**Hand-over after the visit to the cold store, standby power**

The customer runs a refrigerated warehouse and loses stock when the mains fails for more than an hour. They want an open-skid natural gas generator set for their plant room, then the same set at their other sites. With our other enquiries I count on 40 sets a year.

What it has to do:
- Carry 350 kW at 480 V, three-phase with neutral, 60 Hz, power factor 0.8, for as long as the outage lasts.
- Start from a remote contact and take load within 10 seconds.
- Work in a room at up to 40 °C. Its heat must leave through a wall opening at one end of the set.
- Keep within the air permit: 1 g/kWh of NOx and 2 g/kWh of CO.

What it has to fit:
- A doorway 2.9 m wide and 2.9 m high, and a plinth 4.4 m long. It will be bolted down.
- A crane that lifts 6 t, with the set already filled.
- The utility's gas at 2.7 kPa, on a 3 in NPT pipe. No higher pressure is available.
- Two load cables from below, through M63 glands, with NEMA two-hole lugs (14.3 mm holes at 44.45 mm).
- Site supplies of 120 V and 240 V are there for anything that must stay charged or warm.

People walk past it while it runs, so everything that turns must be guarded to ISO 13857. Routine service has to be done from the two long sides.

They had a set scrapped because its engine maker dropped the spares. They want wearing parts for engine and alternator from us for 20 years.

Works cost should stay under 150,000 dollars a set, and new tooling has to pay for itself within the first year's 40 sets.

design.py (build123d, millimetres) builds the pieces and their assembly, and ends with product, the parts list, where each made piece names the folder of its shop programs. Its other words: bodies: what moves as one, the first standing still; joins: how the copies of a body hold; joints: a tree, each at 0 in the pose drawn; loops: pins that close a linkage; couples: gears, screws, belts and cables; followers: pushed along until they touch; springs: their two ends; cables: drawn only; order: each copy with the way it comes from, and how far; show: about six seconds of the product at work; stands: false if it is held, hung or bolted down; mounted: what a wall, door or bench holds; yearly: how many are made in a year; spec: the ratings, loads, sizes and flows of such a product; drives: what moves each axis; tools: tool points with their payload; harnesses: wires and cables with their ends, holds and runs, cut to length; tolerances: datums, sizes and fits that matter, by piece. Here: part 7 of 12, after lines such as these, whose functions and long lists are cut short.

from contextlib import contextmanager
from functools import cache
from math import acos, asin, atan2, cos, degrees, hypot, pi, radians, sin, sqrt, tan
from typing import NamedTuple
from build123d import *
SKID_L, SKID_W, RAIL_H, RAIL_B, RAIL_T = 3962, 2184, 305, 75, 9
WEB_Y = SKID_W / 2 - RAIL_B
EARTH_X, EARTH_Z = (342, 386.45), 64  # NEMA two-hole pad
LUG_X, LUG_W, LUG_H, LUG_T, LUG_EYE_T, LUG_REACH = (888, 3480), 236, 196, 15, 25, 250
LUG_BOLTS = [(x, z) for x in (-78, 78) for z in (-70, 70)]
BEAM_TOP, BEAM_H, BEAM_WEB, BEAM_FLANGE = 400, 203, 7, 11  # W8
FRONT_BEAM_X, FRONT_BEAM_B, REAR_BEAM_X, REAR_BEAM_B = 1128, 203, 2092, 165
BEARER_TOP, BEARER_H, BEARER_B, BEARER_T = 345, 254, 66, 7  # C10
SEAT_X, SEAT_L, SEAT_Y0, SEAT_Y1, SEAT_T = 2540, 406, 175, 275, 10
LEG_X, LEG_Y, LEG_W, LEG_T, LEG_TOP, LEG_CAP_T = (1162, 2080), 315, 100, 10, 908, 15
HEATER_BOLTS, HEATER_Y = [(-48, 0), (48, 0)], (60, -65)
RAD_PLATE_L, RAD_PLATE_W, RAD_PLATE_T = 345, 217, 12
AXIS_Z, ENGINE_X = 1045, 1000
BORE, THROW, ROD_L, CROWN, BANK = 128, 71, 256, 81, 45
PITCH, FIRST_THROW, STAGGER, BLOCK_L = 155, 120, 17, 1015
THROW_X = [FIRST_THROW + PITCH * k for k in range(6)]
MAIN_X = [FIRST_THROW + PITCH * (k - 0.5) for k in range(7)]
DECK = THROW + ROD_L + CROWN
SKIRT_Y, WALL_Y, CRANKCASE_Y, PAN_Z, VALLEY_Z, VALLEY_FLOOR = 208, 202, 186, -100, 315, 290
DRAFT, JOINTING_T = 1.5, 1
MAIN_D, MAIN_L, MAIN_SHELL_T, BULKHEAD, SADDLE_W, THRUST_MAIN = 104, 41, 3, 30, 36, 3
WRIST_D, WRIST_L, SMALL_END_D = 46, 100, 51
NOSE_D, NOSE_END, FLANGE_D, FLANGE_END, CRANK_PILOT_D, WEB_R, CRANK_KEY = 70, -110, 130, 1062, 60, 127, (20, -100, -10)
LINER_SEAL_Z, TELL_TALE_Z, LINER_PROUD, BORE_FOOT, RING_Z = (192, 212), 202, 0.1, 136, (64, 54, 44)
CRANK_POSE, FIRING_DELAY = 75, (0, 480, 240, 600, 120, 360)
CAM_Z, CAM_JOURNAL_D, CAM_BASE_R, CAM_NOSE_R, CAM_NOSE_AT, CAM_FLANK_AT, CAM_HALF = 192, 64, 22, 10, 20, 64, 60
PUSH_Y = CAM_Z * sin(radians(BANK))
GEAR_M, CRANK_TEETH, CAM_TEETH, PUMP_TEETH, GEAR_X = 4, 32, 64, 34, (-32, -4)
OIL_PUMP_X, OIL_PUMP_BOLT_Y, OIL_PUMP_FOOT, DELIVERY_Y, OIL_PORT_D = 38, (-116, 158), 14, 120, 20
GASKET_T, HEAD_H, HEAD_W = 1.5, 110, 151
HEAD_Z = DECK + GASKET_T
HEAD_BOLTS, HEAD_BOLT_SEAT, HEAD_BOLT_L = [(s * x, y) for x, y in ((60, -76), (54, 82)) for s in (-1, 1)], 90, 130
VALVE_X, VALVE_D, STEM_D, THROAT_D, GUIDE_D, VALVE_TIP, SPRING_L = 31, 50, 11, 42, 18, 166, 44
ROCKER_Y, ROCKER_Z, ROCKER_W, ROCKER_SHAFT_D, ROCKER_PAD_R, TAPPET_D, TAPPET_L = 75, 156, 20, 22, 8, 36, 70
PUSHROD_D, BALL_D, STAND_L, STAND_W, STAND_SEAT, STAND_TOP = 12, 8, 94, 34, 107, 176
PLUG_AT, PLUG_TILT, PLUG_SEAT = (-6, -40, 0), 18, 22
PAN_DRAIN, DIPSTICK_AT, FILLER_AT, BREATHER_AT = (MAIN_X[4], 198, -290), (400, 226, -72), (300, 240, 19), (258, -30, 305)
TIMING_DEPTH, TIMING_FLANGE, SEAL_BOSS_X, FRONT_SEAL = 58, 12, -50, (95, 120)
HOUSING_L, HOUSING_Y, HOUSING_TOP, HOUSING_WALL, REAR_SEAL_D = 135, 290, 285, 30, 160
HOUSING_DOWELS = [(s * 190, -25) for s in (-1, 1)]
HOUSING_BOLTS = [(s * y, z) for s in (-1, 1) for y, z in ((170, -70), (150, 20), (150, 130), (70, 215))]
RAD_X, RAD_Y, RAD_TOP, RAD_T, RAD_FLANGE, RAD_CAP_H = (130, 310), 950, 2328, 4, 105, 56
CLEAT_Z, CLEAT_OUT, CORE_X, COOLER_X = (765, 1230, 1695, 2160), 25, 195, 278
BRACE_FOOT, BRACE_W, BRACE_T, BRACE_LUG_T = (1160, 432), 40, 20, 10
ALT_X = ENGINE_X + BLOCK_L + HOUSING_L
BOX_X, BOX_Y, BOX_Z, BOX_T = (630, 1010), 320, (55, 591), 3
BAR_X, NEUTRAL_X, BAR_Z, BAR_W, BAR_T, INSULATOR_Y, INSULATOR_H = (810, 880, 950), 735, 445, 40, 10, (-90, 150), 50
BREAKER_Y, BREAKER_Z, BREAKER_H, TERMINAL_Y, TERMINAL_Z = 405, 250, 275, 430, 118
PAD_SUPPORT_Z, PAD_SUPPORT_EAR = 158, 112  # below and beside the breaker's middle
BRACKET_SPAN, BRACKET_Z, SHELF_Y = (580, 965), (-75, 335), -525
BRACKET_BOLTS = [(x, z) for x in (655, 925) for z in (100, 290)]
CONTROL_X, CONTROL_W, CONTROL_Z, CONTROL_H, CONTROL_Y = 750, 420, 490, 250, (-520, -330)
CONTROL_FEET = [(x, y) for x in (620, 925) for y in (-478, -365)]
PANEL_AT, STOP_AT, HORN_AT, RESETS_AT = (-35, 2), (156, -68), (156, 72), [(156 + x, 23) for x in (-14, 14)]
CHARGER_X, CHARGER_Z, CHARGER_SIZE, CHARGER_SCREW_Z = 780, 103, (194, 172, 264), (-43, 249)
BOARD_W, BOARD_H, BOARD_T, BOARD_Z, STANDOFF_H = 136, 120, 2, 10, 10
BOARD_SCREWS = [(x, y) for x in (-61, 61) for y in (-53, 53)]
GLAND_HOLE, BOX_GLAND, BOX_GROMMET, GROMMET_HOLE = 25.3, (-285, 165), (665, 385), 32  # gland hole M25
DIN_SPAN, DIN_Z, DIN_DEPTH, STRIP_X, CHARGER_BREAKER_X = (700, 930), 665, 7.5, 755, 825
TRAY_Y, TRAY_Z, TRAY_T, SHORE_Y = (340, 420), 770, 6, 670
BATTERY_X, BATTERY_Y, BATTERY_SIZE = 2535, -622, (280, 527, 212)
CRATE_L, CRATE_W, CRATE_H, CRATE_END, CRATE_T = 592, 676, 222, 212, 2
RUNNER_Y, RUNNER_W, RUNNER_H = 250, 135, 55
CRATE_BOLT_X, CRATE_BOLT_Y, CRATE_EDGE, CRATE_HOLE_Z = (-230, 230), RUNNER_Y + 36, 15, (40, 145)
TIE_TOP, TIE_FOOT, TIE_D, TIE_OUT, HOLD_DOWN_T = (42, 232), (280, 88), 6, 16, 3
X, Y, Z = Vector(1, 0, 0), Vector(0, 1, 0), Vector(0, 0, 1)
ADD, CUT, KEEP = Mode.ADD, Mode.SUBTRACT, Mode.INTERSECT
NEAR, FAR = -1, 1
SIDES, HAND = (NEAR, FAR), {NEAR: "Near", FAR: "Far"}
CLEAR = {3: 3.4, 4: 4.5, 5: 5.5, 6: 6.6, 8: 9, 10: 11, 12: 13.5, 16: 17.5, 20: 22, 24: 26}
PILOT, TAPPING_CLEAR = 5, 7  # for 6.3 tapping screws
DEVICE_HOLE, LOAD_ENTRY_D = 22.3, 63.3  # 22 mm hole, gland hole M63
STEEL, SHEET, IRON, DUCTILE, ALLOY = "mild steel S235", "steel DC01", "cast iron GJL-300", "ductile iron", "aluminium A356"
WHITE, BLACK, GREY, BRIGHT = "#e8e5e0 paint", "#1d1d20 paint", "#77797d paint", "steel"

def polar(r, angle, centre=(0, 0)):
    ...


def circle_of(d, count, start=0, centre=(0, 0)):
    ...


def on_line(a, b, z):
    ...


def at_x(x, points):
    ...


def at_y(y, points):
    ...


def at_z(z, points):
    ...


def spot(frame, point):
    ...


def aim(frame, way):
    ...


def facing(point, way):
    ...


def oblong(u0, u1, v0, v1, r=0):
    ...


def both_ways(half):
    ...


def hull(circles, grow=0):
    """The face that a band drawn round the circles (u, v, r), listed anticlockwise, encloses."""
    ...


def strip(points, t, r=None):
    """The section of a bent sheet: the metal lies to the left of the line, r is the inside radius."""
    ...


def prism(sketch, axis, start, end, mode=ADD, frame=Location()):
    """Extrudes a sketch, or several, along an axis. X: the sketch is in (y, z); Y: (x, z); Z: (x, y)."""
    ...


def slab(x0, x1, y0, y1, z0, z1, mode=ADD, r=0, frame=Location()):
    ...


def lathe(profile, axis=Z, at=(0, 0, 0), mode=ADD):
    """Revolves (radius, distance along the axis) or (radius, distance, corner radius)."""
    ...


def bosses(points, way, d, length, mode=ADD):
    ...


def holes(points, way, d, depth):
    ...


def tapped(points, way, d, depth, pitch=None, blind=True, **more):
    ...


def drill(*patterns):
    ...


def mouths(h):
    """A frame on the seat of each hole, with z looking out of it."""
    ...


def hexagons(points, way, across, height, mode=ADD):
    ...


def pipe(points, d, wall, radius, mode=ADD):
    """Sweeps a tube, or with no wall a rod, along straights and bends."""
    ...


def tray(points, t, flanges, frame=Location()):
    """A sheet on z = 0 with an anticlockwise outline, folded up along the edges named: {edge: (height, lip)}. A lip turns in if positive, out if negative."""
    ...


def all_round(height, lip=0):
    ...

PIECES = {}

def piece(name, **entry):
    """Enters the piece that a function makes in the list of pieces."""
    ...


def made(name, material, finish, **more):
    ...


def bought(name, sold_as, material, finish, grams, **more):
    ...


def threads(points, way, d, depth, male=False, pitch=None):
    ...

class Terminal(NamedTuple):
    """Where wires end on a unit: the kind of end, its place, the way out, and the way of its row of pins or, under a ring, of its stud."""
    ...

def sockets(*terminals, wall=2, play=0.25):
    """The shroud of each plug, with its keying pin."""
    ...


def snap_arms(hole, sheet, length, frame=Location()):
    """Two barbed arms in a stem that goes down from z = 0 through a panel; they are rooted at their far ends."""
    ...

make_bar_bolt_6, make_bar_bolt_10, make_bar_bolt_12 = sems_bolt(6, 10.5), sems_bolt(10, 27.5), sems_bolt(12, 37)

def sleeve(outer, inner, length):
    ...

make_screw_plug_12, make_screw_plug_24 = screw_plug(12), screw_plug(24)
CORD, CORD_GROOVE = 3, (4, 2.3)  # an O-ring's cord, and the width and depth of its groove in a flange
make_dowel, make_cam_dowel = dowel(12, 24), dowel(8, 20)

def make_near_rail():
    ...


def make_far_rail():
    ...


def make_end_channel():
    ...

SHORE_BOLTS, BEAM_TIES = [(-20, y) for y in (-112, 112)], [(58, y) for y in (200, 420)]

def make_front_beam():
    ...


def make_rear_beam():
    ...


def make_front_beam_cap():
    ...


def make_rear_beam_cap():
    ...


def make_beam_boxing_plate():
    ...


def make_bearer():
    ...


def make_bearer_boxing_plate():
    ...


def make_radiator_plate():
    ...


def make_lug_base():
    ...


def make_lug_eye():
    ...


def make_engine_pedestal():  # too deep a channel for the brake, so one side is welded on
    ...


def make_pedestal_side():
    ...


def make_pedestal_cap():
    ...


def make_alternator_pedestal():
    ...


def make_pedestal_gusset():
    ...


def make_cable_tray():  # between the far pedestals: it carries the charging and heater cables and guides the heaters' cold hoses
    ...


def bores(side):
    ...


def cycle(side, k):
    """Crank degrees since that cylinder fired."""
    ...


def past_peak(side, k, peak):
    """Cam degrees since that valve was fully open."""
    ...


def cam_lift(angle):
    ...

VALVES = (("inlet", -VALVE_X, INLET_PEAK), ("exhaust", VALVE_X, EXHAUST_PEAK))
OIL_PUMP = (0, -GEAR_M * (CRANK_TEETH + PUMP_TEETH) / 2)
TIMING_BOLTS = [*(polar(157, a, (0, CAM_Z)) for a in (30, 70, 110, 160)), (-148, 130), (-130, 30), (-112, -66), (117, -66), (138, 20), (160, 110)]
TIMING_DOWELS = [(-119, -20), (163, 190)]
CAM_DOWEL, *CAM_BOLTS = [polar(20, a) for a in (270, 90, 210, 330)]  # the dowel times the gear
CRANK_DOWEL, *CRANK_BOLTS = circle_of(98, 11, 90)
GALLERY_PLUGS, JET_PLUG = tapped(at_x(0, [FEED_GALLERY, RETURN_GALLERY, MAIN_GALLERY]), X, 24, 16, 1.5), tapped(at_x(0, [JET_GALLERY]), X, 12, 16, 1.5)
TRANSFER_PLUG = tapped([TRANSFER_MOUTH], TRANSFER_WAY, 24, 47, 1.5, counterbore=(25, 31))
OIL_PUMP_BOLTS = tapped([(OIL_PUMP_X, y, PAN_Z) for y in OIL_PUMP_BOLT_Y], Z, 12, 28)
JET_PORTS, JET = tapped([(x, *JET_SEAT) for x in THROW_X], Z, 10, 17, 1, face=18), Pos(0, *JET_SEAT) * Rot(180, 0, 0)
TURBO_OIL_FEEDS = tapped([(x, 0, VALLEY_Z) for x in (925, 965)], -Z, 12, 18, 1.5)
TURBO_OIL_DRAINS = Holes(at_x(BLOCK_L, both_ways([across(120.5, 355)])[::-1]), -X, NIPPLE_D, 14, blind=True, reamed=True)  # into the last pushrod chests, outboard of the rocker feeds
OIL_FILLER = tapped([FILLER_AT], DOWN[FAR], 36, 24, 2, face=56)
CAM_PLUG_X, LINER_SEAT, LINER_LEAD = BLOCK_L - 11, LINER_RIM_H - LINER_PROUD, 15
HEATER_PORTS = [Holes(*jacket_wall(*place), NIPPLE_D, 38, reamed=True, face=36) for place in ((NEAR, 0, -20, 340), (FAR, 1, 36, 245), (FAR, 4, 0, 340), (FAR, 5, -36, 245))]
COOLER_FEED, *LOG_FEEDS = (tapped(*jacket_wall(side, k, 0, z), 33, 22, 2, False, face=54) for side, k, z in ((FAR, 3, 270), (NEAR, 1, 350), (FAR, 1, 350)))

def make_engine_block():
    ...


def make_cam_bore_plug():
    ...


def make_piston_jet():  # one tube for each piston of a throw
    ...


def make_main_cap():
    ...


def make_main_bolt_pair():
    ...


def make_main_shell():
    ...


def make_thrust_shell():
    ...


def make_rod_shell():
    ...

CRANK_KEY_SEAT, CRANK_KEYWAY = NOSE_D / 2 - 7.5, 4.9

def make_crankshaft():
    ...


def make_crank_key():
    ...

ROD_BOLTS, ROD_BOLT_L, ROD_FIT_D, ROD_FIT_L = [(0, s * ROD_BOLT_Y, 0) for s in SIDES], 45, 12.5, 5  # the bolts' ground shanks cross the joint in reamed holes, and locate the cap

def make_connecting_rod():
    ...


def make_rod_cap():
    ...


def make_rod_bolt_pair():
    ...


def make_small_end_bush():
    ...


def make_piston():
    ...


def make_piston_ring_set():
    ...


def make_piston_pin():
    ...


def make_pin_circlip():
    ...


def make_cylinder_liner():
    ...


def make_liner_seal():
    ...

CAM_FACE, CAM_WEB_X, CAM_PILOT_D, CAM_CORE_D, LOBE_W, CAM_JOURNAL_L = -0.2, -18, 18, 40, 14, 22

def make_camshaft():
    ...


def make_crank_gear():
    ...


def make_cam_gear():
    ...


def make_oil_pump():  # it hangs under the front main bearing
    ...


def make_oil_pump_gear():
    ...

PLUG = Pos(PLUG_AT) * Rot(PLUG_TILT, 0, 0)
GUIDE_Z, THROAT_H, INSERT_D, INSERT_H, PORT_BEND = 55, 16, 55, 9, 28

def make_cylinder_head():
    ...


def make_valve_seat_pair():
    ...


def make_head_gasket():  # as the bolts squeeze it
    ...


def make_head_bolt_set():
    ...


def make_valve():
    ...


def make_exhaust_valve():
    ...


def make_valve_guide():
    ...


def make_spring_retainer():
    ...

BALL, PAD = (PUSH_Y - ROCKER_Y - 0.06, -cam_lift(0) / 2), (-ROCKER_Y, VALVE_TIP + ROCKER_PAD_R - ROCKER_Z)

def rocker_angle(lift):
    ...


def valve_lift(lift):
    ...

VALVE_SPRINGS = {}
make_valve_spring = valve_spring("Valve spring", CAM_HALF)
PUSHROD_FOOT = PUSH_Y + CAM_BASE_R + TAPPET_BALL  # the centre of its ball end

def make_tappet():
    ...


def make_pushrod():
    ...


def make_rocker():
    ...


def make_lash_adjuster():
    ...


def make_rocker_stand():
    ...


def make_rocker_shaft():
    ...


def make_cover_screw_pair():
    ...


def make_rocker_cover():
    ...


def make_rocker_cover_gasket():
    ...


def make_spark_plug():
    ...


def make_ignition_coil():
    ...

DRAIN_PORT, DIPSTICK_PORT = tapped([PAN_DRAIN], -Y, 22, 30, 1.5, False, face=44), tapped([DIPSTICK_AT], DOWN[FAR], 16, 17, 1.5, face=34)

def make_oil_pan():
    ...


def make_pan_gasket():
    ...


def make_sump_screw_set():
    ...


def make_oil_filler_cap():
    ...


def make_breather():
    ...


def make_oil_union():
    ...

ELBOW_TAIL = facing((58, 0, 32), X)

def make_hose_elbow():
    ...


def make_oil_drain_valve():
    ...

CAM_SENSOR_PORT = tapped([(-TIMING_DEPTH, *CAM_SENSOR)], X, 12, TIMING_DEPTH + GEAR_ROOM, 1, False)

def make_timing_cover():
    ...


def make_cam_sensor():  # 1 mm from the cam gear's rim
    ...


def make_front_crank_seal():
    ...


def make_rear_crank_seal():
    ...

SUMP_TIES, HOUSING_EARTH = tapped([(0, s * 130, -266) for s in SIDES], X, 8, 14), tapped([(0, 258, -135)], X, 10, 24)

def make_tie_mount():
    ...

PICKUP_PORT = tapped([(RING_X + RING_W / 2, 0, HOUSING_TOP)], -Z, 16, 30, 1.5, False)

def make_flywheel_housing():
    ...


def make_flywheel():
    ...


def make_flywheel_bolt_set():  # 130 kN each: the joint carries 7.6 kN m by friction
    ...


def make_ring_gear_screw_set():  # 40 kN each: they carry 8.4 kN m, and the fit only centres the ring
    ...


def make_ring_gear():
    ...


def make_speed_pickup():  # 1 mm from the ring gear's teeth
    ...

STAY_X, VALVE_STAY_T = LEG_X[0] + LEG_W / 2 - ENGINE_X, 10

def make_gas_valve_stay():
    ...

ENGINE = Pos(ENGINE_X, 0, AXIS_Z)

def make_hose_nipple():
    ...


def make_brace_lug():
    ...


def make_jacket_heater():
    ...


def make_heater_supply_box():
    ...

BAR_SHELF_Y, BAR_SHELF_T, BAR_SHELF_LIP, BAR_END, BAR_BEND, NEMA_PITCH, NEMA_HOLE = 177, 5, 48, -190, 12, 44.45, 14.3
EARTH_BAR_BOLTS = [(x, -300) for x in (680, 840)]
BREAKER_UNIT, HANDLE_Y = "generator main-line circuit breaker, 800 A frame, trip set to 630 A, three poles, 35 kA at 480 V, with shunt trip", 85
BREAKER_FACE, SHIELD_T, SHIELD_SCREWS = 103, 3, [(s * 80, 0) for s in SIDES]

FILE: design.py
PIECES["Main breaker"]["threads"] = threads([(x - BAR_X[1], TERMINAL_Y - BREAKER_Y, s * TERMINAL_Z) for x in BAR_X for s in SIDES], -Y, 10, 20) + threads(at_y(BREAKER_FACE, SHIELD_SCREWS), -Y, 5, 10)


@bought("Breaker handle", BREAKER_UNIT, "PA6-GF30", "black plastic", 60)
def make_breaker_handle():
    with BuildPart() as p:
        prism(oblong(-9, 72, -9, 9, 6), X, -13.9, 13.9)
        bosses([(-19.9, 0, 0)], X, 7.9, 39.8)
    return p.part


PAD_SEATS = [(x - BAR_X[1], TERMINAL_Y - BREAKER_Y, 0) for x in BAR_X]


@bought("Pad support", "three-pole terminal support 690 V, pitch 70, with M10 inserts and phase barriers", "BMC", "#a3281e plastic", 520, threads=threads(PAD_SEATS, -Y, 10, 19))
def make_pad_support():
    with BuildPart() as p:
        prism(oblong(-PAD_SUPPORT_EAR - 10, PAD_SUPPORT_EAR + 10, -18, 18, 4), Y, 0, 8)
        prism(oblong(-95, 95, -18, 18, 4), Y, 8, TERMINAL_Y - BREAKER_Y)
        for (a, _, _), (b, _, _) in zip(PAD_SEATS, PAD_SEATS[1:]):
            prism(oblong(5, BREAKER_FACE - 3, -135, PAD_SUPPORT_Z - BREAKER_H / 2, 4), X, (a + b) / 2 - 1.5, (a + b) / 2 + 1.5)
        holes(PAD_SEATS, -Y, 10, 19)
        holes([(s * PAD_SUPPORT_EAR, 0, 0) for s in SIDES], Y, CLEAR[6], 8)
    return p.part


(EARTH_BAR_FROM, EARTH_BAR_Z), (EARTH_BAR_TO, _) = EARTH_BAR_BOLTS
EARTH_BAR_X = (EARTH_BAR_FROM - BAR_W / 2, EARTH_BAR_TO + BAR_W / 2)
EARTH_BAR_HOLES = [tapped(at_y(0, places), Y, d, BAR_T, blind=False) for d, places in ((10, EARTH_BAR_BOLTS), (12, [((sum(EARTH_BAR_X) + s * NEMA_PITCH) / 2, EARTH_BAR_Z) for s in SIDES]))]


@made("Earth bar", "copper ETP", "tin")
def make_earth_bar():  # NEMA two-hole pad
    with BuildPart() as p:
        prism(oblong(*EARTH_BAR_X, EARTH_BAR_Z - BAR_W / 2, EARTH_BAR_Z + BAR_W / 2), Y, 0, BAR_T)
        drill(*EARTH_BAR_HOLES)
    return p.part


@made("Terminal shield", "PC V0", "clear")
def make_terminal_shield():  # over the bars and load pads
    with BuildPart() as p:
        prism(oblong(-185, 125, -275, 245, 12), Y, 0, SHIELD_T)
        prism(oblong(-42.5, 42.5, -54.5, 54.5, 4), Y, 0, SHIELD_T, CUT)
        holes(at_y(0, SHIELD_SCREWS), Y, CLEAR[5], SHIELD_T)
    return p.part


@bought("DIN rail", "top-hat rail 35 x 7.5, 230 long", "steel DC01", "zinc steel", 75)
def make_din_rail():  # DIN rail
    with BuildPart() as p:
        half = [(17.5, 0), (17.5, -1), (13.5, -1), (13.5, -DIN_DEPTH)]
        prism([(y, z) for z, y in both_ways([(12.5, 1 - DIN_DEPTH), (12.5, 0), *half])], X, *DIN_SPAN)
    return p.part


POLE_PITCH, STRIP_PITCH, DEVICE_H = 17.8, 8, 86


def rail_terminals(way, pitch, shift=0):
    return Terminal("ferrule", (shift * pitch, 22, way * DEVICE_H / 2), way * Z, X, pitch)


def rail_device(poles, pitch, nose, ends=0):  # DIN foot
    w, h = poles * pitch / 2 + ends, DEVICE_H / 2
    catch = [(17.2, 0), (17.2, 14), (17.7, 14), (17.7, -1.1), (16.7, -1.1), (16.7, -1.6), (18, -5), (19.2, -5), (19.2, 14), (21, 14), (21, -5)]
    half = [*catch, (h, -5), (h, 44), (22.5, 44), (22.5, nose)]
    prism([(y, z) for z, y in both_ways(half)], X, -w, w)
    places = [pitch * (k - (poles - 1) / 2) for k in range(poles)]
    holes([(x, 44, s * (h - 10)) for x in places for s in SIDES], -Y, min(7, pitch - 3), 10)
    return places


@bought("Sensing fuse holder", "three-pole rail fuse holder with fuses 10x38, 2 A 600 V", "PA6 V0", "grey plastic", 190)
def make_sensing_fuse_holder():
    with BuildPart() as p:
        prism([oblong(x - 7, x + 7, -18, 18, 2) for x in rail_device(3, POLE_PITCH, 60)], Y, 60, 66)
    return p.part


@bought("Charger breaker", "two-pole miniature circuit breaker 6 A for the site's 120 V", "PA6 V0", "white plastic", 230)
def make_charger_breaker():
    with BuildPart() as p:
        rail_device(2, POLE_PITCH, 64)
        prism(oblong(-15, 15, 2, 10, 2), Y, 64, 76)
    return p.part


@bought("Terminal strip", "rail terminal strip with end stops: four shorting terminals, two earth terminals, two for the remote start", "PA6 V0", "grey plastic", 210)
def make_terminal_strip():
    with BuildPart() as p:
        rail_device(8, STRIP_PITCH, 48, 8)
    return p.part


# ---------------------------------------------------------------- controller, charger and batteries
BRACKET_T = 4
BRACKET_THREADS = [tapped(points, way, 6, BRACKET_T, blind=False) for points, way in (([(CHARGER_X, -BOX_Y, z) for z in CHARGER_SCREW_Z], -Y), (at_z(BRACKET_Z[1], CONTROL_FEET), -Z))]


@made("Control bracket", STEEL, WHITE)
def make_control_bracket():
    with BuildPart() as p:
        prism(strip([(-BOX_Y, BRACKET_Z[0]), (-BOX_Y, BRACKET_Z[1]), (SHELF_Y, BRACKET_Z[1]), (SHELF_Y, BRACKET_Z[1] - 26)], BRACKET_T), X, *BRACKET_SPAN)
        holes(at_y(-BOX_Y, BRACKET_BOLTS), -Y, CLEAR[8], BRACKET_T)
        drill(*BRACKET_THREADS)
    return p.part


@made("Bracket rib", STEEL, WHITE)
def make_bracket_rib():
    with BuildPart() as p:
        prism([(-BOX_Y, BRACKET_Z[0]), (-BOX_Y, BRACKET_Z[1]), (SHELF_Y, BRACKET_Z[1]), (SHELF_Y, BRACKET_Z[1] - 34), (-BOX_Y - 34, BRACKET_Z[1] - 34, 6), (-BOX_Y - 34, BRACKET_Z[0])], X, 0, BRACKET_T)
    return p.part


MOUNT_H = CONTROL_Z - CONTROL_H / 2 - BRACKET_Z[1]


@bought("Rubber mount", "rubber mount 30 x 30, M6 stud and M6 insert", "rubber NR on steel", "black rubber", 45, threads=threads([(0, 0, 0)], -Z, 6, 10, True) + threads([(0, 0, MOUNT_H)], -Z, 6, 12))
def make_rubber_mount():
    with BuildPart() as p:
        lathe([(0, -10), (3, -10), (3, 0), (15, 0), (15, MOUNT_H), (3, MOUNT_H), (3, MOUNT_H - 12), (0, MOUNT_H - 12)])
    return p.part


CONTROL_T, CONTROL_DEPTH = 1.5, CONTROL_Y[1] - CONTROL_Y[0]
FASCIA_SCREWS = [(14, s * (CONTROL_H / 2 - 14)) for s in SIDES]
PANEL_STUDS = [(x, z) for x in (-136, 136) for z in (-92, 92)]
GLANDS = at_y(CONTROL_DEPTH, [(-168, 25), (-186, -55), (-150, -90)])
BOARD = Plane((0, CONTROL_DEPTH - STANDOFF_H, BOARD_Z), X, -Y).location
STANDOFF_D, BOX_EARTH = 7.1, (-130, CONTROL_DEPTH - CONTROL_T, 60)


@made("Control box", SHEET, BLACK)
def make_control_box():
    with BuildPart() as p:
        w, h = CONTROL_W / 2, CONTROL_H / 2
        tray(oblong(-w, w, -h, h), CONTROL_T, all_round(CONTROL_DEPTH - 2 * CONTROL_T), Pos(0, CONTROL_DEPTH, 0) * Plane.XZ.location)
        holes([(x - CONTROL_X, y - CONTROL_Y[0], -h) for x, y in CONTROL_FEET], Z, CLEAR[6], CONTROL_T)
        holes(GLANDS, -Y, GLAND_HOLE, CONTROL_T)
        holes([spot(BOARD, point) for point in at_z(-STANDOFF_H, BOARD_SCREWS)], -Y, STANDOFF_D, CONTROL_T)
        holes([BOX_EARTH], Y, 6, CONTROL_T)
        for s in SIDES:
            holes(at_x(s * w, FASCIA_SCREWS), -s * X, PILOT, CONTROL_T)
    return p.part


def cable_gland(sheet):  # gland M25
    with BuildPart() as p:
        lathe([(0, 13), (12.5, 13), (12.5, -18), (10, -22), (0, -22)])
        for z, height in ((0, 5), (-8, 10)):
            hexagons([(0, 0, z)], -Z, 29, height)
        holes([(0, 0, 13)], -Z, 16, 35)
        snap_arms(GLAND_HOLE, sheet, 11, facing((0, 0, 0), -Z))
    return p.part


@bought("Cable gland", "snap-in cable gland M25, for a 1.5 mm wall", "PA6", "black plastic", 18)
def make_cable_gland():
    return cable_gland(CONTROL_T)


@bought("Terminal box gland", "snap-in cable gland M25, for a 3 mm wall", "PA6", "white plastic", 18)
def make_terminal_box_gland():
    return cable_gland(BOX_T)


@piece("Board standoff", bought="STANDOFF M4x10", finish="zinc steel")
def make_board_standoff():
    return sleeve(STANDOFF_D, 4, STANDOFF_H)


@piece("Earth stud", bought="STUD M6x16", finish="zinc steel")
def make_earth_stud():
    return sleeve(6, 0, 16)


BOARD_PINS = {"J1": ["+24V", "0V", "START"], "J2": ["IGNITION", "0V", "0V", "0V", "GAS", "MODULE"],
              "J3": ["SAFE", "START COIL", "IGNITION COIL", "GAS COIL", "TRIP COIL", "MODULE", "0V", "PANEL"], "J4": ["TRIP", "0V", "0V", "CHARGER"]}


@made("Relay board", "FR4", "green plastic")
def make_relay_board():  # start, ignition, gas and trip relays with their fuses
    with BuildPart() as p:
        slab(-BOARD_W / 2, BOARD_W / 2, -BOARD_H / 2, BOARD_H / 2, 0, BOARD_T, r=3)
        holes(at_z(0, BOARD_SCREWS), Z, 4.3, BOARD_T)
    return p.part


RESET_HOLE, RESET_TABS = 9.6, Terminal("spade 6.3", (0, 0, -42), -Z, Y, 14)


@bought("Panel breaker", "push-to-reset thermal circuit breaker 7 A 32 V, with snap-in bushing", "PA6", "chrome", 22)
def make_panel_breaker():
    with BuildPart() as p:
        slab(-7, 7, -14, 14, RESET_TABS.at[2], -CONTROL_T, r=2)
        lathe([(0, -CONTROL_T), (RESET_HOLE / 2 - 0.15, -CONTROL_T), (RESET_HOLE / 2 - 0.15, 8), (3.2, 8), (3.2, 13, 1), (0, 13)])
        snap_arms(RESET_HOLE, CONTROL_T, 8, facing((0, 0, -CONTROL_T), -Z))
    return p.part


@made("Control fascia", SHEET, BLACK)
def make_control_fascia():
    with BuildPart() as p:
        w, h = CONTROL_W / 2 + CONTROL_T, CONTROL_H / 2 + CONTROL_T
        tray(oblong(-h, h, -w, w), CONTROL_T, all_round(24), Plane(origin=(0, 0, 0), x_dir=Z, z_dir=Y).location)
        x, z = PANEL_AT
        prism(oblong(x - 126, x + 126, z - 84, z + 84, 3), Y, 0, CONTROL_T, CUT)
        holes([(x + u, 0, z + v) for u, v in PANEL_STUDS], Y, CLEAR[5], CONTROL_T)
        holes(at_y(0, [STOP_AT, HORN_AT]), Y, DEVICE_HOLE, CONTROL_T)  # 22 mm hole
        holes(at_y(0, RESETS_AT), Y, RESET_HOLE, CONTROL_T)
        for s in SIDES:
            holes(at_x(s * w, FASCIA_SCREWS), -s * X, TAPPING_CLEAR, CONTROL_T)
    return p.part


DISPLAY = oblong(-92, -18, 14, 58)
CONTROLLER_SOCKETS = {name: Terminal(f"pluggable 5.08 {pins}", (x, 57, z), Y, X) for name, pins, x, z in (("engine", 4, -90, -40), ("metering", 12, -75, 55), ("panel", 10, 80, 0))}


@bought("Set controller", "digital generator set controller 24 V 14 W, J1939, RS485, 8 inputs, 10 outputs", "PC-ABS V0", "#b9bec8 plastic", 2000, threads=threads(at_y(0, PANEL_STUDS), -Y, 5, 10))
def make_set_controller():
    with BuildPart() as p:
        prism(oblong(-150, 150, -105, 105, 10), Y, -13, 0)
        prism(oblong(-140, 140, -84, 84, 6), Y, -13, -12, CUT)
        prism(oblong(-125, 125, -83, 83, 4), Y, 0, 55)
        prism(DISPLAY, Y, -12, -9, CUT)
        keys = [*circle_of(40, 4, centre=(-55, -36)), (-88, -58), (-22, -58), *((x, z) for x in (42, 70, 98) for z in (-52,)), (70, 4), (98, 4)]
        bosses(at_y(-12, keys), -Y, 17, 1.5)
        holes(at_y(0, PANEL_STUDS), -Y, 5, 10)
        sockets(*CONTROLLER_SOCKETS.values())
    return p.part


@bought("Display", "graphic LCD 128 x 64 with window", "glass", "#4d6848 plastic", 35)
def make_display():
    with BuildPart() as p:
        prism(DISPLAY, Y, -12, -9)
    return p.part


STOP_UNIT, STOP_TRAVEL = "one-piece snap-in mushroom E-stop, two NC contacts, twist to reset, for a 22 mm hole", 4
STOP_TABS, HORN_TABS = Terminal("spade 2.8", (0, 0, -48), -Z, Y, 5.5), Terminal("spade 4.8", (0, 0, -35), -Z, Y, 10)


@bought("Stop switch", STOP_UNIT, "PA6", "black plastic", 55)
def make_stop_switch():  # 22 mm device
    with BuildPart() as p:
        lathe([(0, -48), (11, -48), (11, 0), (15, 0), (15, 12), (7, 12), (7, -12), (0, -12)])
        snap_arms(DEVICE_HOLE, CONTROL_T, 14)
    return p.part


@bought("Stop button", STOP_UNIT, "PA6", "#a81e32 plastic", 15)
def make_stop_button():
    with BuildPart() as p:
        lathe([(0, -6), (6.95, -6), (6.95, 12 + STOP_TRAVEL), (20, 12 + STOP_TRAVEL), (20, 32, 7), (0, 34)])
    return p.part


@bought("Alarm horn", "snap-in panel buzzer 22 mm, 24 V", "PA6", "black plastic", 30)
def make_alarm_horn():  # 22 mm device
    with BuildPart() as p:
        lathe([(0, -35), (11, -35), (11, 0), (21, 0), (21, 14, 4), (5, 14), (5, 10), (0, 10)])
        snap_arms(DEVICE_HOLE, CONTROL_T, 14)
    return p.part


CHARGER_LEAD = Terminal("screw", (CHARGER_SIZE[0] / 2 + 4, -44, -91), X)


@bought("Battery charger", "float battery charger 120 V to 24 V 5 A with ammeter", "steel", GREY, 7700)
def make_battery_charger():
    with BuildPart() as p:
        w, depth, h = CHARGER_SIZE
        slab(-w / 2, w / 2, -depth, 0, -h / 2, h / 2, r=5)
        prism(oblong(-w / 2 - 1.5, w / 2 + 1.5, -h / 2 - 1.5, h / 2 + 1.5, 3), Y, -depth, 16 - depth)  # the lid
        prism(oblong(-30, 30, -158, 158, 6), Y, -2, 0)
        prism(oblong(-54, 54, 34, 94, 3), Y, -depth - 5, -depth)
        prism(oblong(-44, 44, 50, 86), Y, -depth - 5, -depth - 2, CUT)
        bosses([CHARGER_LEAD.at], -X, 24, 4)
        holes([(0, 0, z - CHARGER_Z) for z in CHARGER_SCREW_Z], -Y, CLEAR[6], 2)
    return p.part


CRATE_Z = BEARER_TOP + RUNNER_H


RUNNER_T = 5
RUNNER_THREADS = tapped([(x, s * (CRATE_BOLT_Y - RUNNER_Y), 0) for x in CRATE_BOLT_X for s in SIDES], -Z, 8, RUNNER_T, blind=False)


@made("Battery runner", STEEL, WHITE)
def make_battery_runner():
    with BuildPart() as p:
        w = RUNNER_W / 2
        prism(strip([(w, -RUNNER_H), (w, 0), (-w, 0), (-w, -RUNNER_H)], RUNNER_T), X, -CRATE_L / 2, CRATE_L / 2 + 12)
        drill(RUNNER_THREADS)
    return p.part


@made("Battery box", SHEET, BLACK)
def make_battery_box():
    with BuildPart() as p:
        tray(oblong(-CRATE_L / 2, CRATE_L / 2, CRATE_W / 2 - CRATE_END, CRATE_W / 2), CRATE_T, dict.fromkeys((1, 2, 3), (CRATE_H, 0)))
        holes([(x, CRATE_BOLT_Y, 0) for x in CRATE_BOLT_X], Z, CLEAR[8], CRATE_T)
        holes([(-CRATE_L, *TIE_FOOT)], X, CLEAR[6], 2 * CRATE_L)
        holes([(s * (CRATE_L / 2 - CRATE_EDGE), CRATE_W / 2, z) for s in SIDES for z in CRATE_HOLE_Z], -Y, CLEAR[6], CRATE_T)
        holes([(-CRATE_L, CRATE_W / 2 - CRATE_EDGE, z) for z in CRATE_HOLE_Z], X, CLEAR[6], 2 * CRATE_L)
    return p.part


@made("Battery stop", SHEET, BLACK)
def make_battery_stop():
    with BuildPart() as p:
        prism(strip([(0, 30), (0, 0), (25, 0)], CRATE_T), X, -200, 200)
    return p.part


POSTS, POST_D = [(-85, -215), (85, -215)], (19.5, 17.9)  # battery post + and -
CLAMP_REACH, CLAMP_Z = 48, 16


@bought("Battery", "lead-acid starting battery group 8D, 12 V 1400 CCA", "PP and lead", "#232325 plastic", 59000)
def make_battery():
    with BuildPart() as p:
        w, length, h = BATTERY_SIZE
        slab(-w / 2, w / 2, -length / 2, length / 2, 0, h, r=10)
        bosses([(x, y, h) for x in (-60, 60) for y in (-120, 70, 190)], Z, 34, 14)
        for (x, y), d in zip(POSTS, POST_D):
            lathe([(0, 0), (16, 0), (16, 6), (d / 2, 6), (d / 2 - 17 / 18, 23), (0, 23)], at=(x, y, h))
    return p.part


def post_clamp(d):
    with BuildPart() as p:
        lathe([(d / 2, 6), (17, 6), (17, 28, 5), (0, 28), (0, 23), (d / 2 - 17 / 18, 23)])
        lathe([(0, 12), (9, 12), (9, CLAMP_REACH), (0, CLAMP_REACH)], X, (0, 0, CLAMP_Z))
    return p.part


@bought("Positive post clamp", "battery post clamp +, 70 mm2, with boot", "tinned brass and PVC", "#b3243c plastic", 85)
def make_positive_post_clamp():
    return post_clamp(POST_D[0])


@bought("Negative post clamp", "battery post clamp -, 70 mm2, with boot", "tinned brass and PVC", "black plastic", 85)
def make_negative_post_clamp():
    return post_clamp(POST_D[1])


TIE_L, TIE_LEAN = hypot(TIE_FOOT[0] - TIE_TOP[0], TIE_FOOT[1] - TIE_TOP[1]), degrees(atan2(TIE_FOOT[0] - TIE_TOP[0], TIE_TOP[1] - TIE_FOOT[1]))
TIE, TIE_BEND, TIE_THREADS = [(-12, 0, 0), (TIE_OUT, 0, 0), (TIE_OUT, 0, TIE_L + 16)], 9, (14, 40)


def tie_frame(end, side):
    return HALF_TURN[end] * Pos(CRATE_L / 2, side * TIE_FOOT[0], TIE_FOOT[1]) * Rot(side * TIE_LEAN, 0, 0)


@made("Battery bar", STEEL, BLACK)
def make_battery_bar():
    """A trough across both batteries. Its sides stand square to the ties, whose nuts draw it down."""
    with BuildPart() as p:
        edge, reach = polar(14, TIE_LEAN, TIE_TOP), CRATE_L / 2 + TIE_OUT + 14
        prism(strip(both_ways([edge, on_line(TIE_TOP, edge, CRATE_T + BATTERY_SIZE[2])])[::-1], HOLD_DOWN_T), X, -reach, reach)
        for frame in (tie_frame(end, side) for end in SIDES for side in SIDES):
            prism(hull([(TIE_OUT, 0, CLEAR[TIE_D] / 2), (TIE_OUT + 20, 0, CLEAR[TIE_D] / 2)]), Z, TIE_L - 1, TIE_L + HOLD_DOWN_T + 1, CUT, frame)
    return p.part


@made("Battery tie", STEEL, "zinc steel")
def make_battery_tie():
    with BuildPart() as p:
        pipe(TIE, TIE_D, 0, TIE_BEND)
    return p.part


# ---------------------------------------------------------------- where each copy goes, in the order of assembly
AT, TAILS, ORDER, BODIES, JOINS = {}, {}, [], {"frame": []}, []
JOINTS, LOOPS, COUPLES, FOLLOWERS, SPRINGS = [], [], [], [], []
open_groups = [ORDER]
HERE, ALTERNATOR, HALF_TURN = Location(), Pos(ALT_X, 0, AXIS_Z), {FAR: Location(), NEAR: Rot(0, 0, 180)}


def step(names, way, travel, how):
    if "path" in how:
        how["path"] = [list(move) for move in how["path"]]
    elif open_groups[-1] and "in_place" not in how:
        how.update({"from": list(way), "travel": travel})
    open_groups[-1].append({"put": names, **how})


def put(what, places, way=Z, travel=100, body=None, **how):
    """Puts one copy, or a list of them, in from that way; gives the name or the names."""
    name, names = getattr(what, "piece", what), []
    for place in places if isinstance(places, list) else [places]:
        AT.setdefault(name, []).append(place)
        names.append(f"{name}-{len(AT[name])}")
    if body:
        BODIES.setdefault(body, []).extend(names)
    for kind in ("weld", "press", "glue", "clamp", "snap", "rests"):
        others = how.pop(kind, [])
        JOINS.extend([a, b, kind] for a in names for b in ([others] if isinstance(others, str) else others))
    step(names, way, travel, how)
    return names if isinstance(places, list) else names[0]


@contextmanager
def group(name, way=Z, travel=100, **how):
    open_groups.append([])
    yield
    steps = open_groups.pop()
    open_groups[-1].append({"group": name, "steps": steps})
    step(["@" + name], way, travel, how)


HEX, CAP, PAN, TAP = ("Hex bolt M", "ISO4017 M"), ("Cap screw M", "ISO4762 M"), ("Pan screw M", "ISO7045 M"), ("Tapping screw ", "TAPPING ")


def singly(point):
    return []


def fasten(name, frame, points, out, travel, body, then):
    """then: the further moves of the way out; or a function of the point that gives them, and the copies go in one by one."""
    for batch, moves in [([p], then(Vector(p))) for p in points] if callable(then) else [(points, then)]:
        how = {"path": [aim(frame, move) for move in (out * travel, *moves)]} if moves else {}
        put(name, [frame * facing(p, out) for p in batch], aim(frame, out), travel, body, **how)


def screws(kind, d, length, frame, points, out, body=None, then=()):
    """Screws whose heads bear at the points and look toward out."""
    name = f"{kind[0]}{d}x{length}"
    PIECES[name] = {"bought": f"{kind[1]}{d}x{length}", "finish": "zinc steel"}
    fasten(name, frame, points, out, length + 2, body, then)


def nuts(d, frame, points, out, travel, then=()):
    PIECES[f"Nut M{d}"] = {"bought": f"ISO4032 M{d}", "finish": "zinc steel"}
    fasten(f"Nut M{d}", frame, points, out, travel, None, then)


def bolted(d, length, frame, points, out, grip, then=(), nut_then=None):
    screws(HEX, d, length, frame, points, out, then=then)
    nuts(d, frame, [Vector(p) - out * grip for p in points], -out, length - grip + 1, nut_then or then)


def build_skid():
    beams, legs = [], {}
    rails = [put(make_near_rail, Pos(0, -WEB_Y, 0))]
    ends = [put(make_end_channel, place, Y, weld=rails) for place in (Pos(RAIL_B, 0, 0) * HALF_TURN[NEAR], Pos(SKID_L - RAIL_B, 0, 0))]
    rails.append(put(make_far_rail, Pos(0, WEB_Y, 0), Y, weld=ends))
    for make, cap, x, width, leg_x in ((make_front_beam, make_front_beam_cap, FRONT_BEAM_X, FRONT_BEAM_B, LEG_X[0]), (make_rear_beam, make_rear_beam_cap, REAR_BEAM_X, REAR_BEAM_B, LEG_X[1])):
        beam = put(make, Pos(x, 0, BEAM_TOP), Z, 300, weld=rails)
        beams.append(beam)
        for side, rail in zip(SIDES, rails):
            put(cap, Pos(x, side * WEB_Y, RAIL_H) * HALF_TURN[side], weld=[beam, rail])
            put(make_beam_boxing_plate, Pos(x + side * width / 2, 0, BEAM_TOP) * HALF_TURN[side], side * X, weld=beam)
            angle = put(make_engine_pedestal, Pos(leg_x, side * LEG_Y, BEAM_TOP) * HALF_TURN[side], weld=beam)
            legs[leg_x, side] = put(make_pedestal_side, AT["Engine pedestal"][-1], side * X, 30, weld=[beam, angle])
            put(make_pedestal_cap, Pos(leg_x, side * LEG_Y, LEG_TOP) * HALF_TURN[side], weld=[angle, legs[leg_x, side]])
    bearers = [put(make_bearer, Pos(SEAT_X + s * (SEAT_L / 2 - BEARER_B), 0, BEARER_TOP - BEARER_H) * HALF_TURN[s], Z, 300, weld=rails) for s in SIDES]
    for side, rail, bearer in zip(SIDES, rails, bearers):
        put(make_bearer_boxing_plate, Pos(SEAT_X + side * SEAT_L / 2, 0, BEARER_TOP) * HALF_TURN[side], side * X, weld=bearer)
        place = Pos(SEAT_X, side * SEAT_Y0, BEARER_TOP) * HALF_TURN[side]
        put(make_pedestal_gusset, place, side * Y, weld=put(make_alternator_pedestal, place, weld=bearers))
        put(make_radiator_plate, Pos(RAIL_B, side * WEB_Y, RAIL_H - RAD_PLATE_T / 2) * Rot(90 - 90 * side, 0, 0), weld=[rail, ends[0]])
        put(make_brace_lug, Pos(BRACE_FOOT[0], side * (RAD_Y + CLEAT_OUT - BRACE_LUG_T / 2), BRACE_FOOT[1]), weld=beams[0])
    put(make_battery_runner, [Pos(BATTERY_X, BATTERY_Y + s * RUNNER_Y, CRATE_Z) for s in SIDES], weld=bearers)
    put(make_gas_valve_stay, ENGINE * Pos(STAY_X, 0, 0), X, weld=legs[LEG_X[0], FAR])
    put(make_cable_tray, Pos(0, 0, TRAY_Z), Y, 150, weld=[legs[LEG_X[0], FAR], angle])
    for k, (x, side) in enumerate((x, s) for x in LUG_X for s in SIDES):
        place = Pos(x, side * (WEB_Y + RAIL_T), RAIL_H / 2) * HALF_TURN[side]
        with group(f"lug {k + 1}", side * Y):
            put(make_lug_eye, place, side * Y, weld=put(make_lug_base, place))
        bolted(24, 55, place, at_y(LUG_T, LUG_BOLTS), Y, LUG_T + RAIL_T)
    bolted(12, 30, HERE, [(x, -WEB_Y - RAIL_T, EARTH_Z) for x in EARTH_X], -Y, RAIL_T)
    for x, y in zip((FRONT_BEAM_X, REAR_BEAM_X), HEATER_Y):
        put(make_jacket_heater, Pos(x, y, BEAM_TOP))
        screws(HEX, 8, 16, Pos(x, y, BEAM_TOP), at_z(5, HEATER_BOLTS), Z)
    put(make_heater_supply_box, Pos(REAR_BEAM_X, SHORE_Y, BEAM_TOP))
    screws(HEX, 8, 16, AT["Heater supply box"][0], at_z(3, SHORE_BOLTS), Z, then=lambda p: [Y * p.Y / 4])


def label(side, k):
    return f"{'A' if side == NEAR else 'B'}{k + 1}"


def build_cylinder(side, k):
    tag, frame = label(side, k), ENGINE * bores(side)[k]
    up, along, phase = aim(frame, Z), aim(frame, X), radians(cycle(side, k))
    lean = asin(THROW * sin(phase) / ROD_L)
    height = THROW * cos(phase) + ROD_L * cos(lean)
    pin = spot(Pos(frame.position) * Rot(CRANK_POSE - FIRING_DELAY[k], 0, 0), (0, 0, THROW))
    rod, piston = Pos(pin) * Rot(-side * BANK - degrees(lean), 0, 0), frame * Pos(0, 0, height)
    rod_body, piston_body = "rod " + tag, "piston " + tag
    with group("liner " + tag, up, 260):
        put(make_cylinder_liner, frame * Pos(0, 0, DECK + LINER_PROUD))
        put(make_liner_seal, AT["Cylinder liner"][-1], -up, 60)
    with group("piston and rod " + tag, up, DECK + THROW + 10):
        crown = put(make_piston, piston, body=piston_body)
        with group("rod and bush " + tag, -up, 100):
            name = put(make_connecting_rod, rod, body=rod_body)
            put(make_small_end_bush, rod * Pos(0, 0, ROD_L), X, 40, rod_body, press=name)
        put(make_piston_pin, piston * facing((-WRIST_L / 2, 0, 0), X), along, 120, piston_body)
        put(make_pin_circlip, piston * facing((0, 0, 0), X), body=piston_body, in_place="opened", snap=crown)
        put(make_piston_ring_set, piston, up, 45, piston_body, snap=crown)
    from_below = [aim(rod, -Z) * 25, -Z * 300]
    put(make_rod_shell, rod, body=rod_body, path=from_below, turn={"at": pin, "axis": X, "angle": -180})  # rolled in round the crankpin, its tang last
    with group("rod cap " + tag, path=from_below):
        put(make_rod_cap, rod, body=rod_body)
        put(make_rod_shell, rod * Rot(180, 0, 0), aim(rod, Z), 60, rod_body)
    down_the_wall = [-side * X * 30, Vector(0, 4.5 * side, -10), -Z * 250] * (abs(aim(rod, Z).Y) > 0.8)
    put(make_rod_bolt_pair, rod, body=rod_body, path=[aim(rod, -Z) * (ROD_BOLT_L + 1), *down_the_wall])
    JOINTS.append({"name": rod_body, "type": "hinge", "on": "crank", "moves": rod_body, "at": pin, "axis": X})
    JOINTS.append({"name": piston_body, "type": "slide", "on": "frame", "moves": piston_body, "at": piston.position, "axis": up, "range": [ROD_L - THROW - height, ROD_L + THROW - height]})
    LOOPS.append({"between": [rod_body, piston_body], "at": piston.position, "axis": X})

def build_head(side, k):
    tag, frame = label(side, k), ENGINE * bores(side)[k]
    head, up = frame * Pos(0, 0, HEAD_Z), aim(frame, Z)
    gear = [(f"{kind} %s {tag}", x, abs(past_peak(side, k, peak)), {}) for kind, x, peak in VALVES]
    for body, x, angle, names in gear:
        names["tappet"] = put(make_tappet, frame * Pos(x, PUSH_Y, PUSH_Y + CAM_BASE_R + cam_lift(angle)), up, 260, body % "tappet")
    put(make_head_gasket, frame * Pos(0, 0, DECK), up, 220)
    with group("head " + tag, up, 230):
        casting = put(make_cylinder_head, head)
        put(make_valve_guide, [head * Pos(x, 0, GUIDE_Z) for _, x, _ in VALVES], up, press=casting)
        put(make_valve_seat_pair, head, -up, 20, press=casting)
        for (body, x, angle, names), valve in zip(gear, (make_valve, make_exhaust_valve)):
            drop = valve_lift(cam_lift(angle))
            names["valve"] = put(valve, head * Pos(x, 0, -drop), -up, 170, body % "valve")
            spring = put(VALVE_SPRINGS[min(angle, CAM_HALF)], head * Pos(x, 0, HEAD_H), up)
            put(make_spring_retainer, head * Pos(x, 0, HEAD_H + SPRING_L - drop), up, 40, body % "valve", clamp=names["valve"])
            SPRINGS.append({"copy": spring, "from": ["frame", spot(head, (x, 0, HEAD_H))], "to": [body % "valve", spot(head, (x, 0, HEAD_H + SPRING_L - drop))]})
    put(make_head_bolt_set, head, up, HEAD_BOLT_L + 25)
    for body, x, angle, names in gear:
        names["pushrod"] = put(make_pushrod, frame * Pos(x, PUSH_Y, PUSHROD_FOOT + cam_lift(angle)), up, 330, body % "tappet", rests=names["tappet"])
    with group("rocker gear " + tag, up):
        put(make_rocker_stand, head * Pos(0, ROCKER_Y, 0))
        for body, x, angle, names in gear:
            rocker = head * Pos(x, ROCKER_Y, ROCKER_Z) * Rot(rocker_angle(cam_lift(angle)), 0, 0)
            with group(body % "rocker", up, 50):
                names["rocker"] = put(make_rocker, rocker, body=body % "rocker")
                names["adjuster"] = put(make_lash_adjuster, rocker * Pos(0, *BALL), aim(rocker, Z), 30, body % "rocker")
        put(make_rocker_shaft, head * Pos(0, ROCKER_Y, ROCKER_Z), X, 110)
    screws(CAP, 10, 90, head, [(0, ROCKER_Y, STAND_TOP)], Z)
    put(make_rocker_cover_gasket, head * Pos(0, 0, HEAD_H), up)
    put(make_rocker_cover, head * Pos(0, 0, HEAD_H + JOINTING_T), up)
    put(make_cover_screw_pair, AT["Rocker cover"][-1], up, 100)
    seat = head * PLUG * Pos(0, 0, PLUG_SEAT)
    put(make_ignition_coil, seat * HALF_TURN[round(aim(seat, X).X)], aim(seat, Z), 130, press=put(make_spark_plug, seat, aim(seat, Z), 150))
    for body, x, angle, names in gear:
        lift, full = cam_lift(angle), cam_lift(0)
        for part, kind, point, axis, span, pair in (("tappet", "slide", (x, PUSH_Y, 0), up, [-lift, full - lift], [names["tappet"], "Camshaft-1"]),
                                                    ("rocker", "hinge", (x, ROCKER_Y, ROCKER_Z), aim(frame, X), [rocker_angle(v) - rocker_angle(lift) for v in (0, full)], [names["adjuster"], names["pushrod"]]),
                                                    ("valve", "slide", (x, 0, 0), -up, [valve_lift(v) - valve_lift(lift) for v in (0, full)], [names["valve"], names["rocker"]])):
            JOINTS.append({"name": body % part, "type": kind, "on": "frame", "moves": body % part, "at": spot(head, point), "axis": axis, "range": span})
            FOLLOWERS.append({"joint": body % part, "between": pair, "toward": -1})


def fit(what, frame, h, travel=30, **how):
    """Puts a copy on the seat of each of those holes."""
    return put(what, [frame * mouth for mouth in mouths(h)], aim(frame, -h.way), travel, **how)


def hose_elbow(key, frame, port, way):
    """Screws an elbow into the port with its tail that way, and notes the tail's end under the key."""
    put(make_hose_elbow, frame * Plane(port.points[0], way, -port.way).location, aim(frame, -port.way), 20)
    TAILS[key] = AT["Hose elbow"][-1] * ELBOW_TAIL


def o_ring(seal, frame, points, way):
    """Lays a ring into each groove that goes that way into a flange."""
    put(seal, [frame * facing(Vector(p) + way * (CORD_GROOVE[1] / 2), way) for p in points], aim(frame, -way), 10)


def spins(name, centre, x=0):
    JOINTS.append({"name": name, "type": "hinge", "on": "frame", "moves": name, "at": spot(ENGINE, (x, *centre)), "axis": X})


def build_short_engine():
    block = put(make_engine_block, ENGINE)
    for plug, port in ((make_screw_plug_24, GALLERY_PLUGS), (make_screw_plug_24, TRANSFER_PLUG), (make_screw_plug_12, JET_PLUG)):
        fit(plug, ENGINE, port)
    put(make_dowel, [ENGINE * facing(p, X) for p in at_x(BLOCK_L - 12, HOUSING_DOWELS)], X, 20, press=block)
    put(make_dowel, [ENGINE * facing(p, -X) for p in at_x(12, TIMING_DOWELS)], -X, 20, press=block)
    put(make_cam_bore_plug, ENGINE * facing((CAM_PLUG_X, 0, CAM_Z), X), X, 14, press=block)
    put(make_piston_jet, [ENGINE * Pos(x, 0, 0) * JET for x in THROW_X], -Z, 290)
    shells = [make_thrust_shell if k == THRUST_MAIN else make_main_shell for k in range(len(MAIN_X))]
    for shell, x in zip(shells, MAIN_X):
        put(shell, ENGINE * Pos(x, 0, 0), -Z, 200)
    crank = put(make_crankshaft, ENGINE, -Z, 260, "crank")
    spins("crank", (0, 0), MAIN_X[3])
    for k, (shell, x) in enumerate(zip(shells, MAIN_X)):
        with group(f"main cap {k + 1}", -Z, 150):
            put(make_main_cap, ENGINE * Pos(x, 0, 0))
            put(shell, ENGINE * Pos(x, 0, 0) * Rot(180, 0, 0))
    put(make_main_bolt_pair, AT["Main cap"], -Z, 125)
    cam = ENGINE * Pos(0, 0, CAM_Z)
    camshaft = put(make_camshaft, cam, -X, BLOCK_L + 10, "camshaft")
    put(make_cam_dowel, cam * facing((CAM_FACE + 10, *CAM_DOWEL), -X), -X, 20, "camshaft", press=camshaft)
    spins("camshaft", (0, CAM_Z), MAIN_X[3])
    for k in range(6):
        for side in sorted(SIDES, key=lambda s: abs(cos(radians(cycle(s, k))))):
            build_cylinder(side, k)
    put(make_crank_key, ENGINE * Pos(0, 0, CRANK_KEY_SEAT), Z, 30, "crank")
    put(make_crank_gear, ENGINE, -X, 120, "crank")
    put(make_cam_gear, cam, -X, 120, "camshaft")
    screws(HEX, 10, 35, cam, at_x(CAM_WEB_X, CAM_BOLTS), -X, "camshaft")
    with group("oil pump", -Z, 60):
        put(make_oil_pump, ENGINE)
        put(make_oil_pump_gear, ENGINE * Pos(0, *OIL_PUMP), -X, 60, "oil pump")
    screws(HEX, 12, 35, ENGINE * Pos(0, 0, -OIL_PUMP_FOOT), OIL_PUMP_BOLTS.points, -Z)
    spins("oil pump", OIL_PUMP)
    COUPLES.append({"follows": "camshaft", "drive": "crank", "ratio": -CRANK_TEETH / CAM_TEETH, "between": ["Cam gear-1", "Crank gear-1"]})
    COUPLES.append({"follows": "oil pump", "drive": "crank", "ratio": -CRANK_TEETH / PUMP_TEETH, "between": ["Oil pump gear-1", "Crank gear-1"]})
    with group("timing cover", -X, 130):  # it and the flywheel housing are bedded on flange sealant
        put(make_front_crank_seal, ENGINE * facing((SEAL_BOSS_X + 1, 0, 0), X), -X, 20, press=put(make_timing_cover, ENGINE, glue=block))
    screws(HEX, 8, 25, ENGINE, at_x(-TIMING_FLANGE, TIMING_BOLTS), -X)
    fit(make_cam_sensor, ENGINE, CAM_SENSOR_PORT)
    rear = ENGINE * Pos(BLOCK_L, 0, 0)
    with group("flywheel housing", X):
        put(make_rear_crank_seal, rear * facing((HOUSING_WALL - 2, 0, 0), -X), X, 130, press=put(make_flywheel_housing, rear, glue=block))
        put(make_tie_mount, [rear * Plane(point, Y, -X).location for point in SUMP_TIES.points], -X, 15)
        screws(HEX, 10, 16, rear, HOUSING_EARTH.points, -X)
    screws(HEX, 12, 50, rear, at_x(HOUSING_WALL, HOUSING_BOLTS), X)
    pan = ENGINE * Pos(0, 0, PAN_Z - JOINTING_T)
    for make in (make_pan_gasket, make_oil_pan):
        put(make, pan, path=[-Z * 130, -X * 20, -Z * 190])
    put(make_sump_screw_set, pan, -Z, 340)
    fit(make_oil_drain_valve, pan, DRAIN_PORT)
    wheel = ENGINE * Pos(FLANGE_END, 0, 0)
    put(make_dowel, wheel * facing((-12, *CRANK_DOWEL), X), X, 20, "crank", press=crank)
    with group("flywheel", X):
        put(make_ring_gear, wheel, -X, 30, "crank", press=put(make_flywheel, wheel, body="crank"))
        put(make_ring_gear_screw_set, wheel, -X, 45, "crank")
    put(make_flywheel_bolt_set, wheel, X, 110, "crank")
    fit(make_speed_pickup, rear, PICKUP_PORT, 50)
    fit(make_oil_filler_cap, ENGINE, OIL_FILLER)
    put(make_breather, ENGINE * Pos(BREATHER_AT))
    fit(make_oil_union, ENGINE, TURBO_OIL_FEEDS)
    for ports in (*HEATER_PORTS, TURBO_OIL_DRAINS):
        fit(make_hose_nipple, ENGINE, ports, press=block)
    hose_elbow("cooler feed", ENGINE, COOLER_FEED, X)
    for side, port in zip(SIDES, LOG_FEEDS):
        hose_elbow(("log feed", side), ENGINE, port, -X)
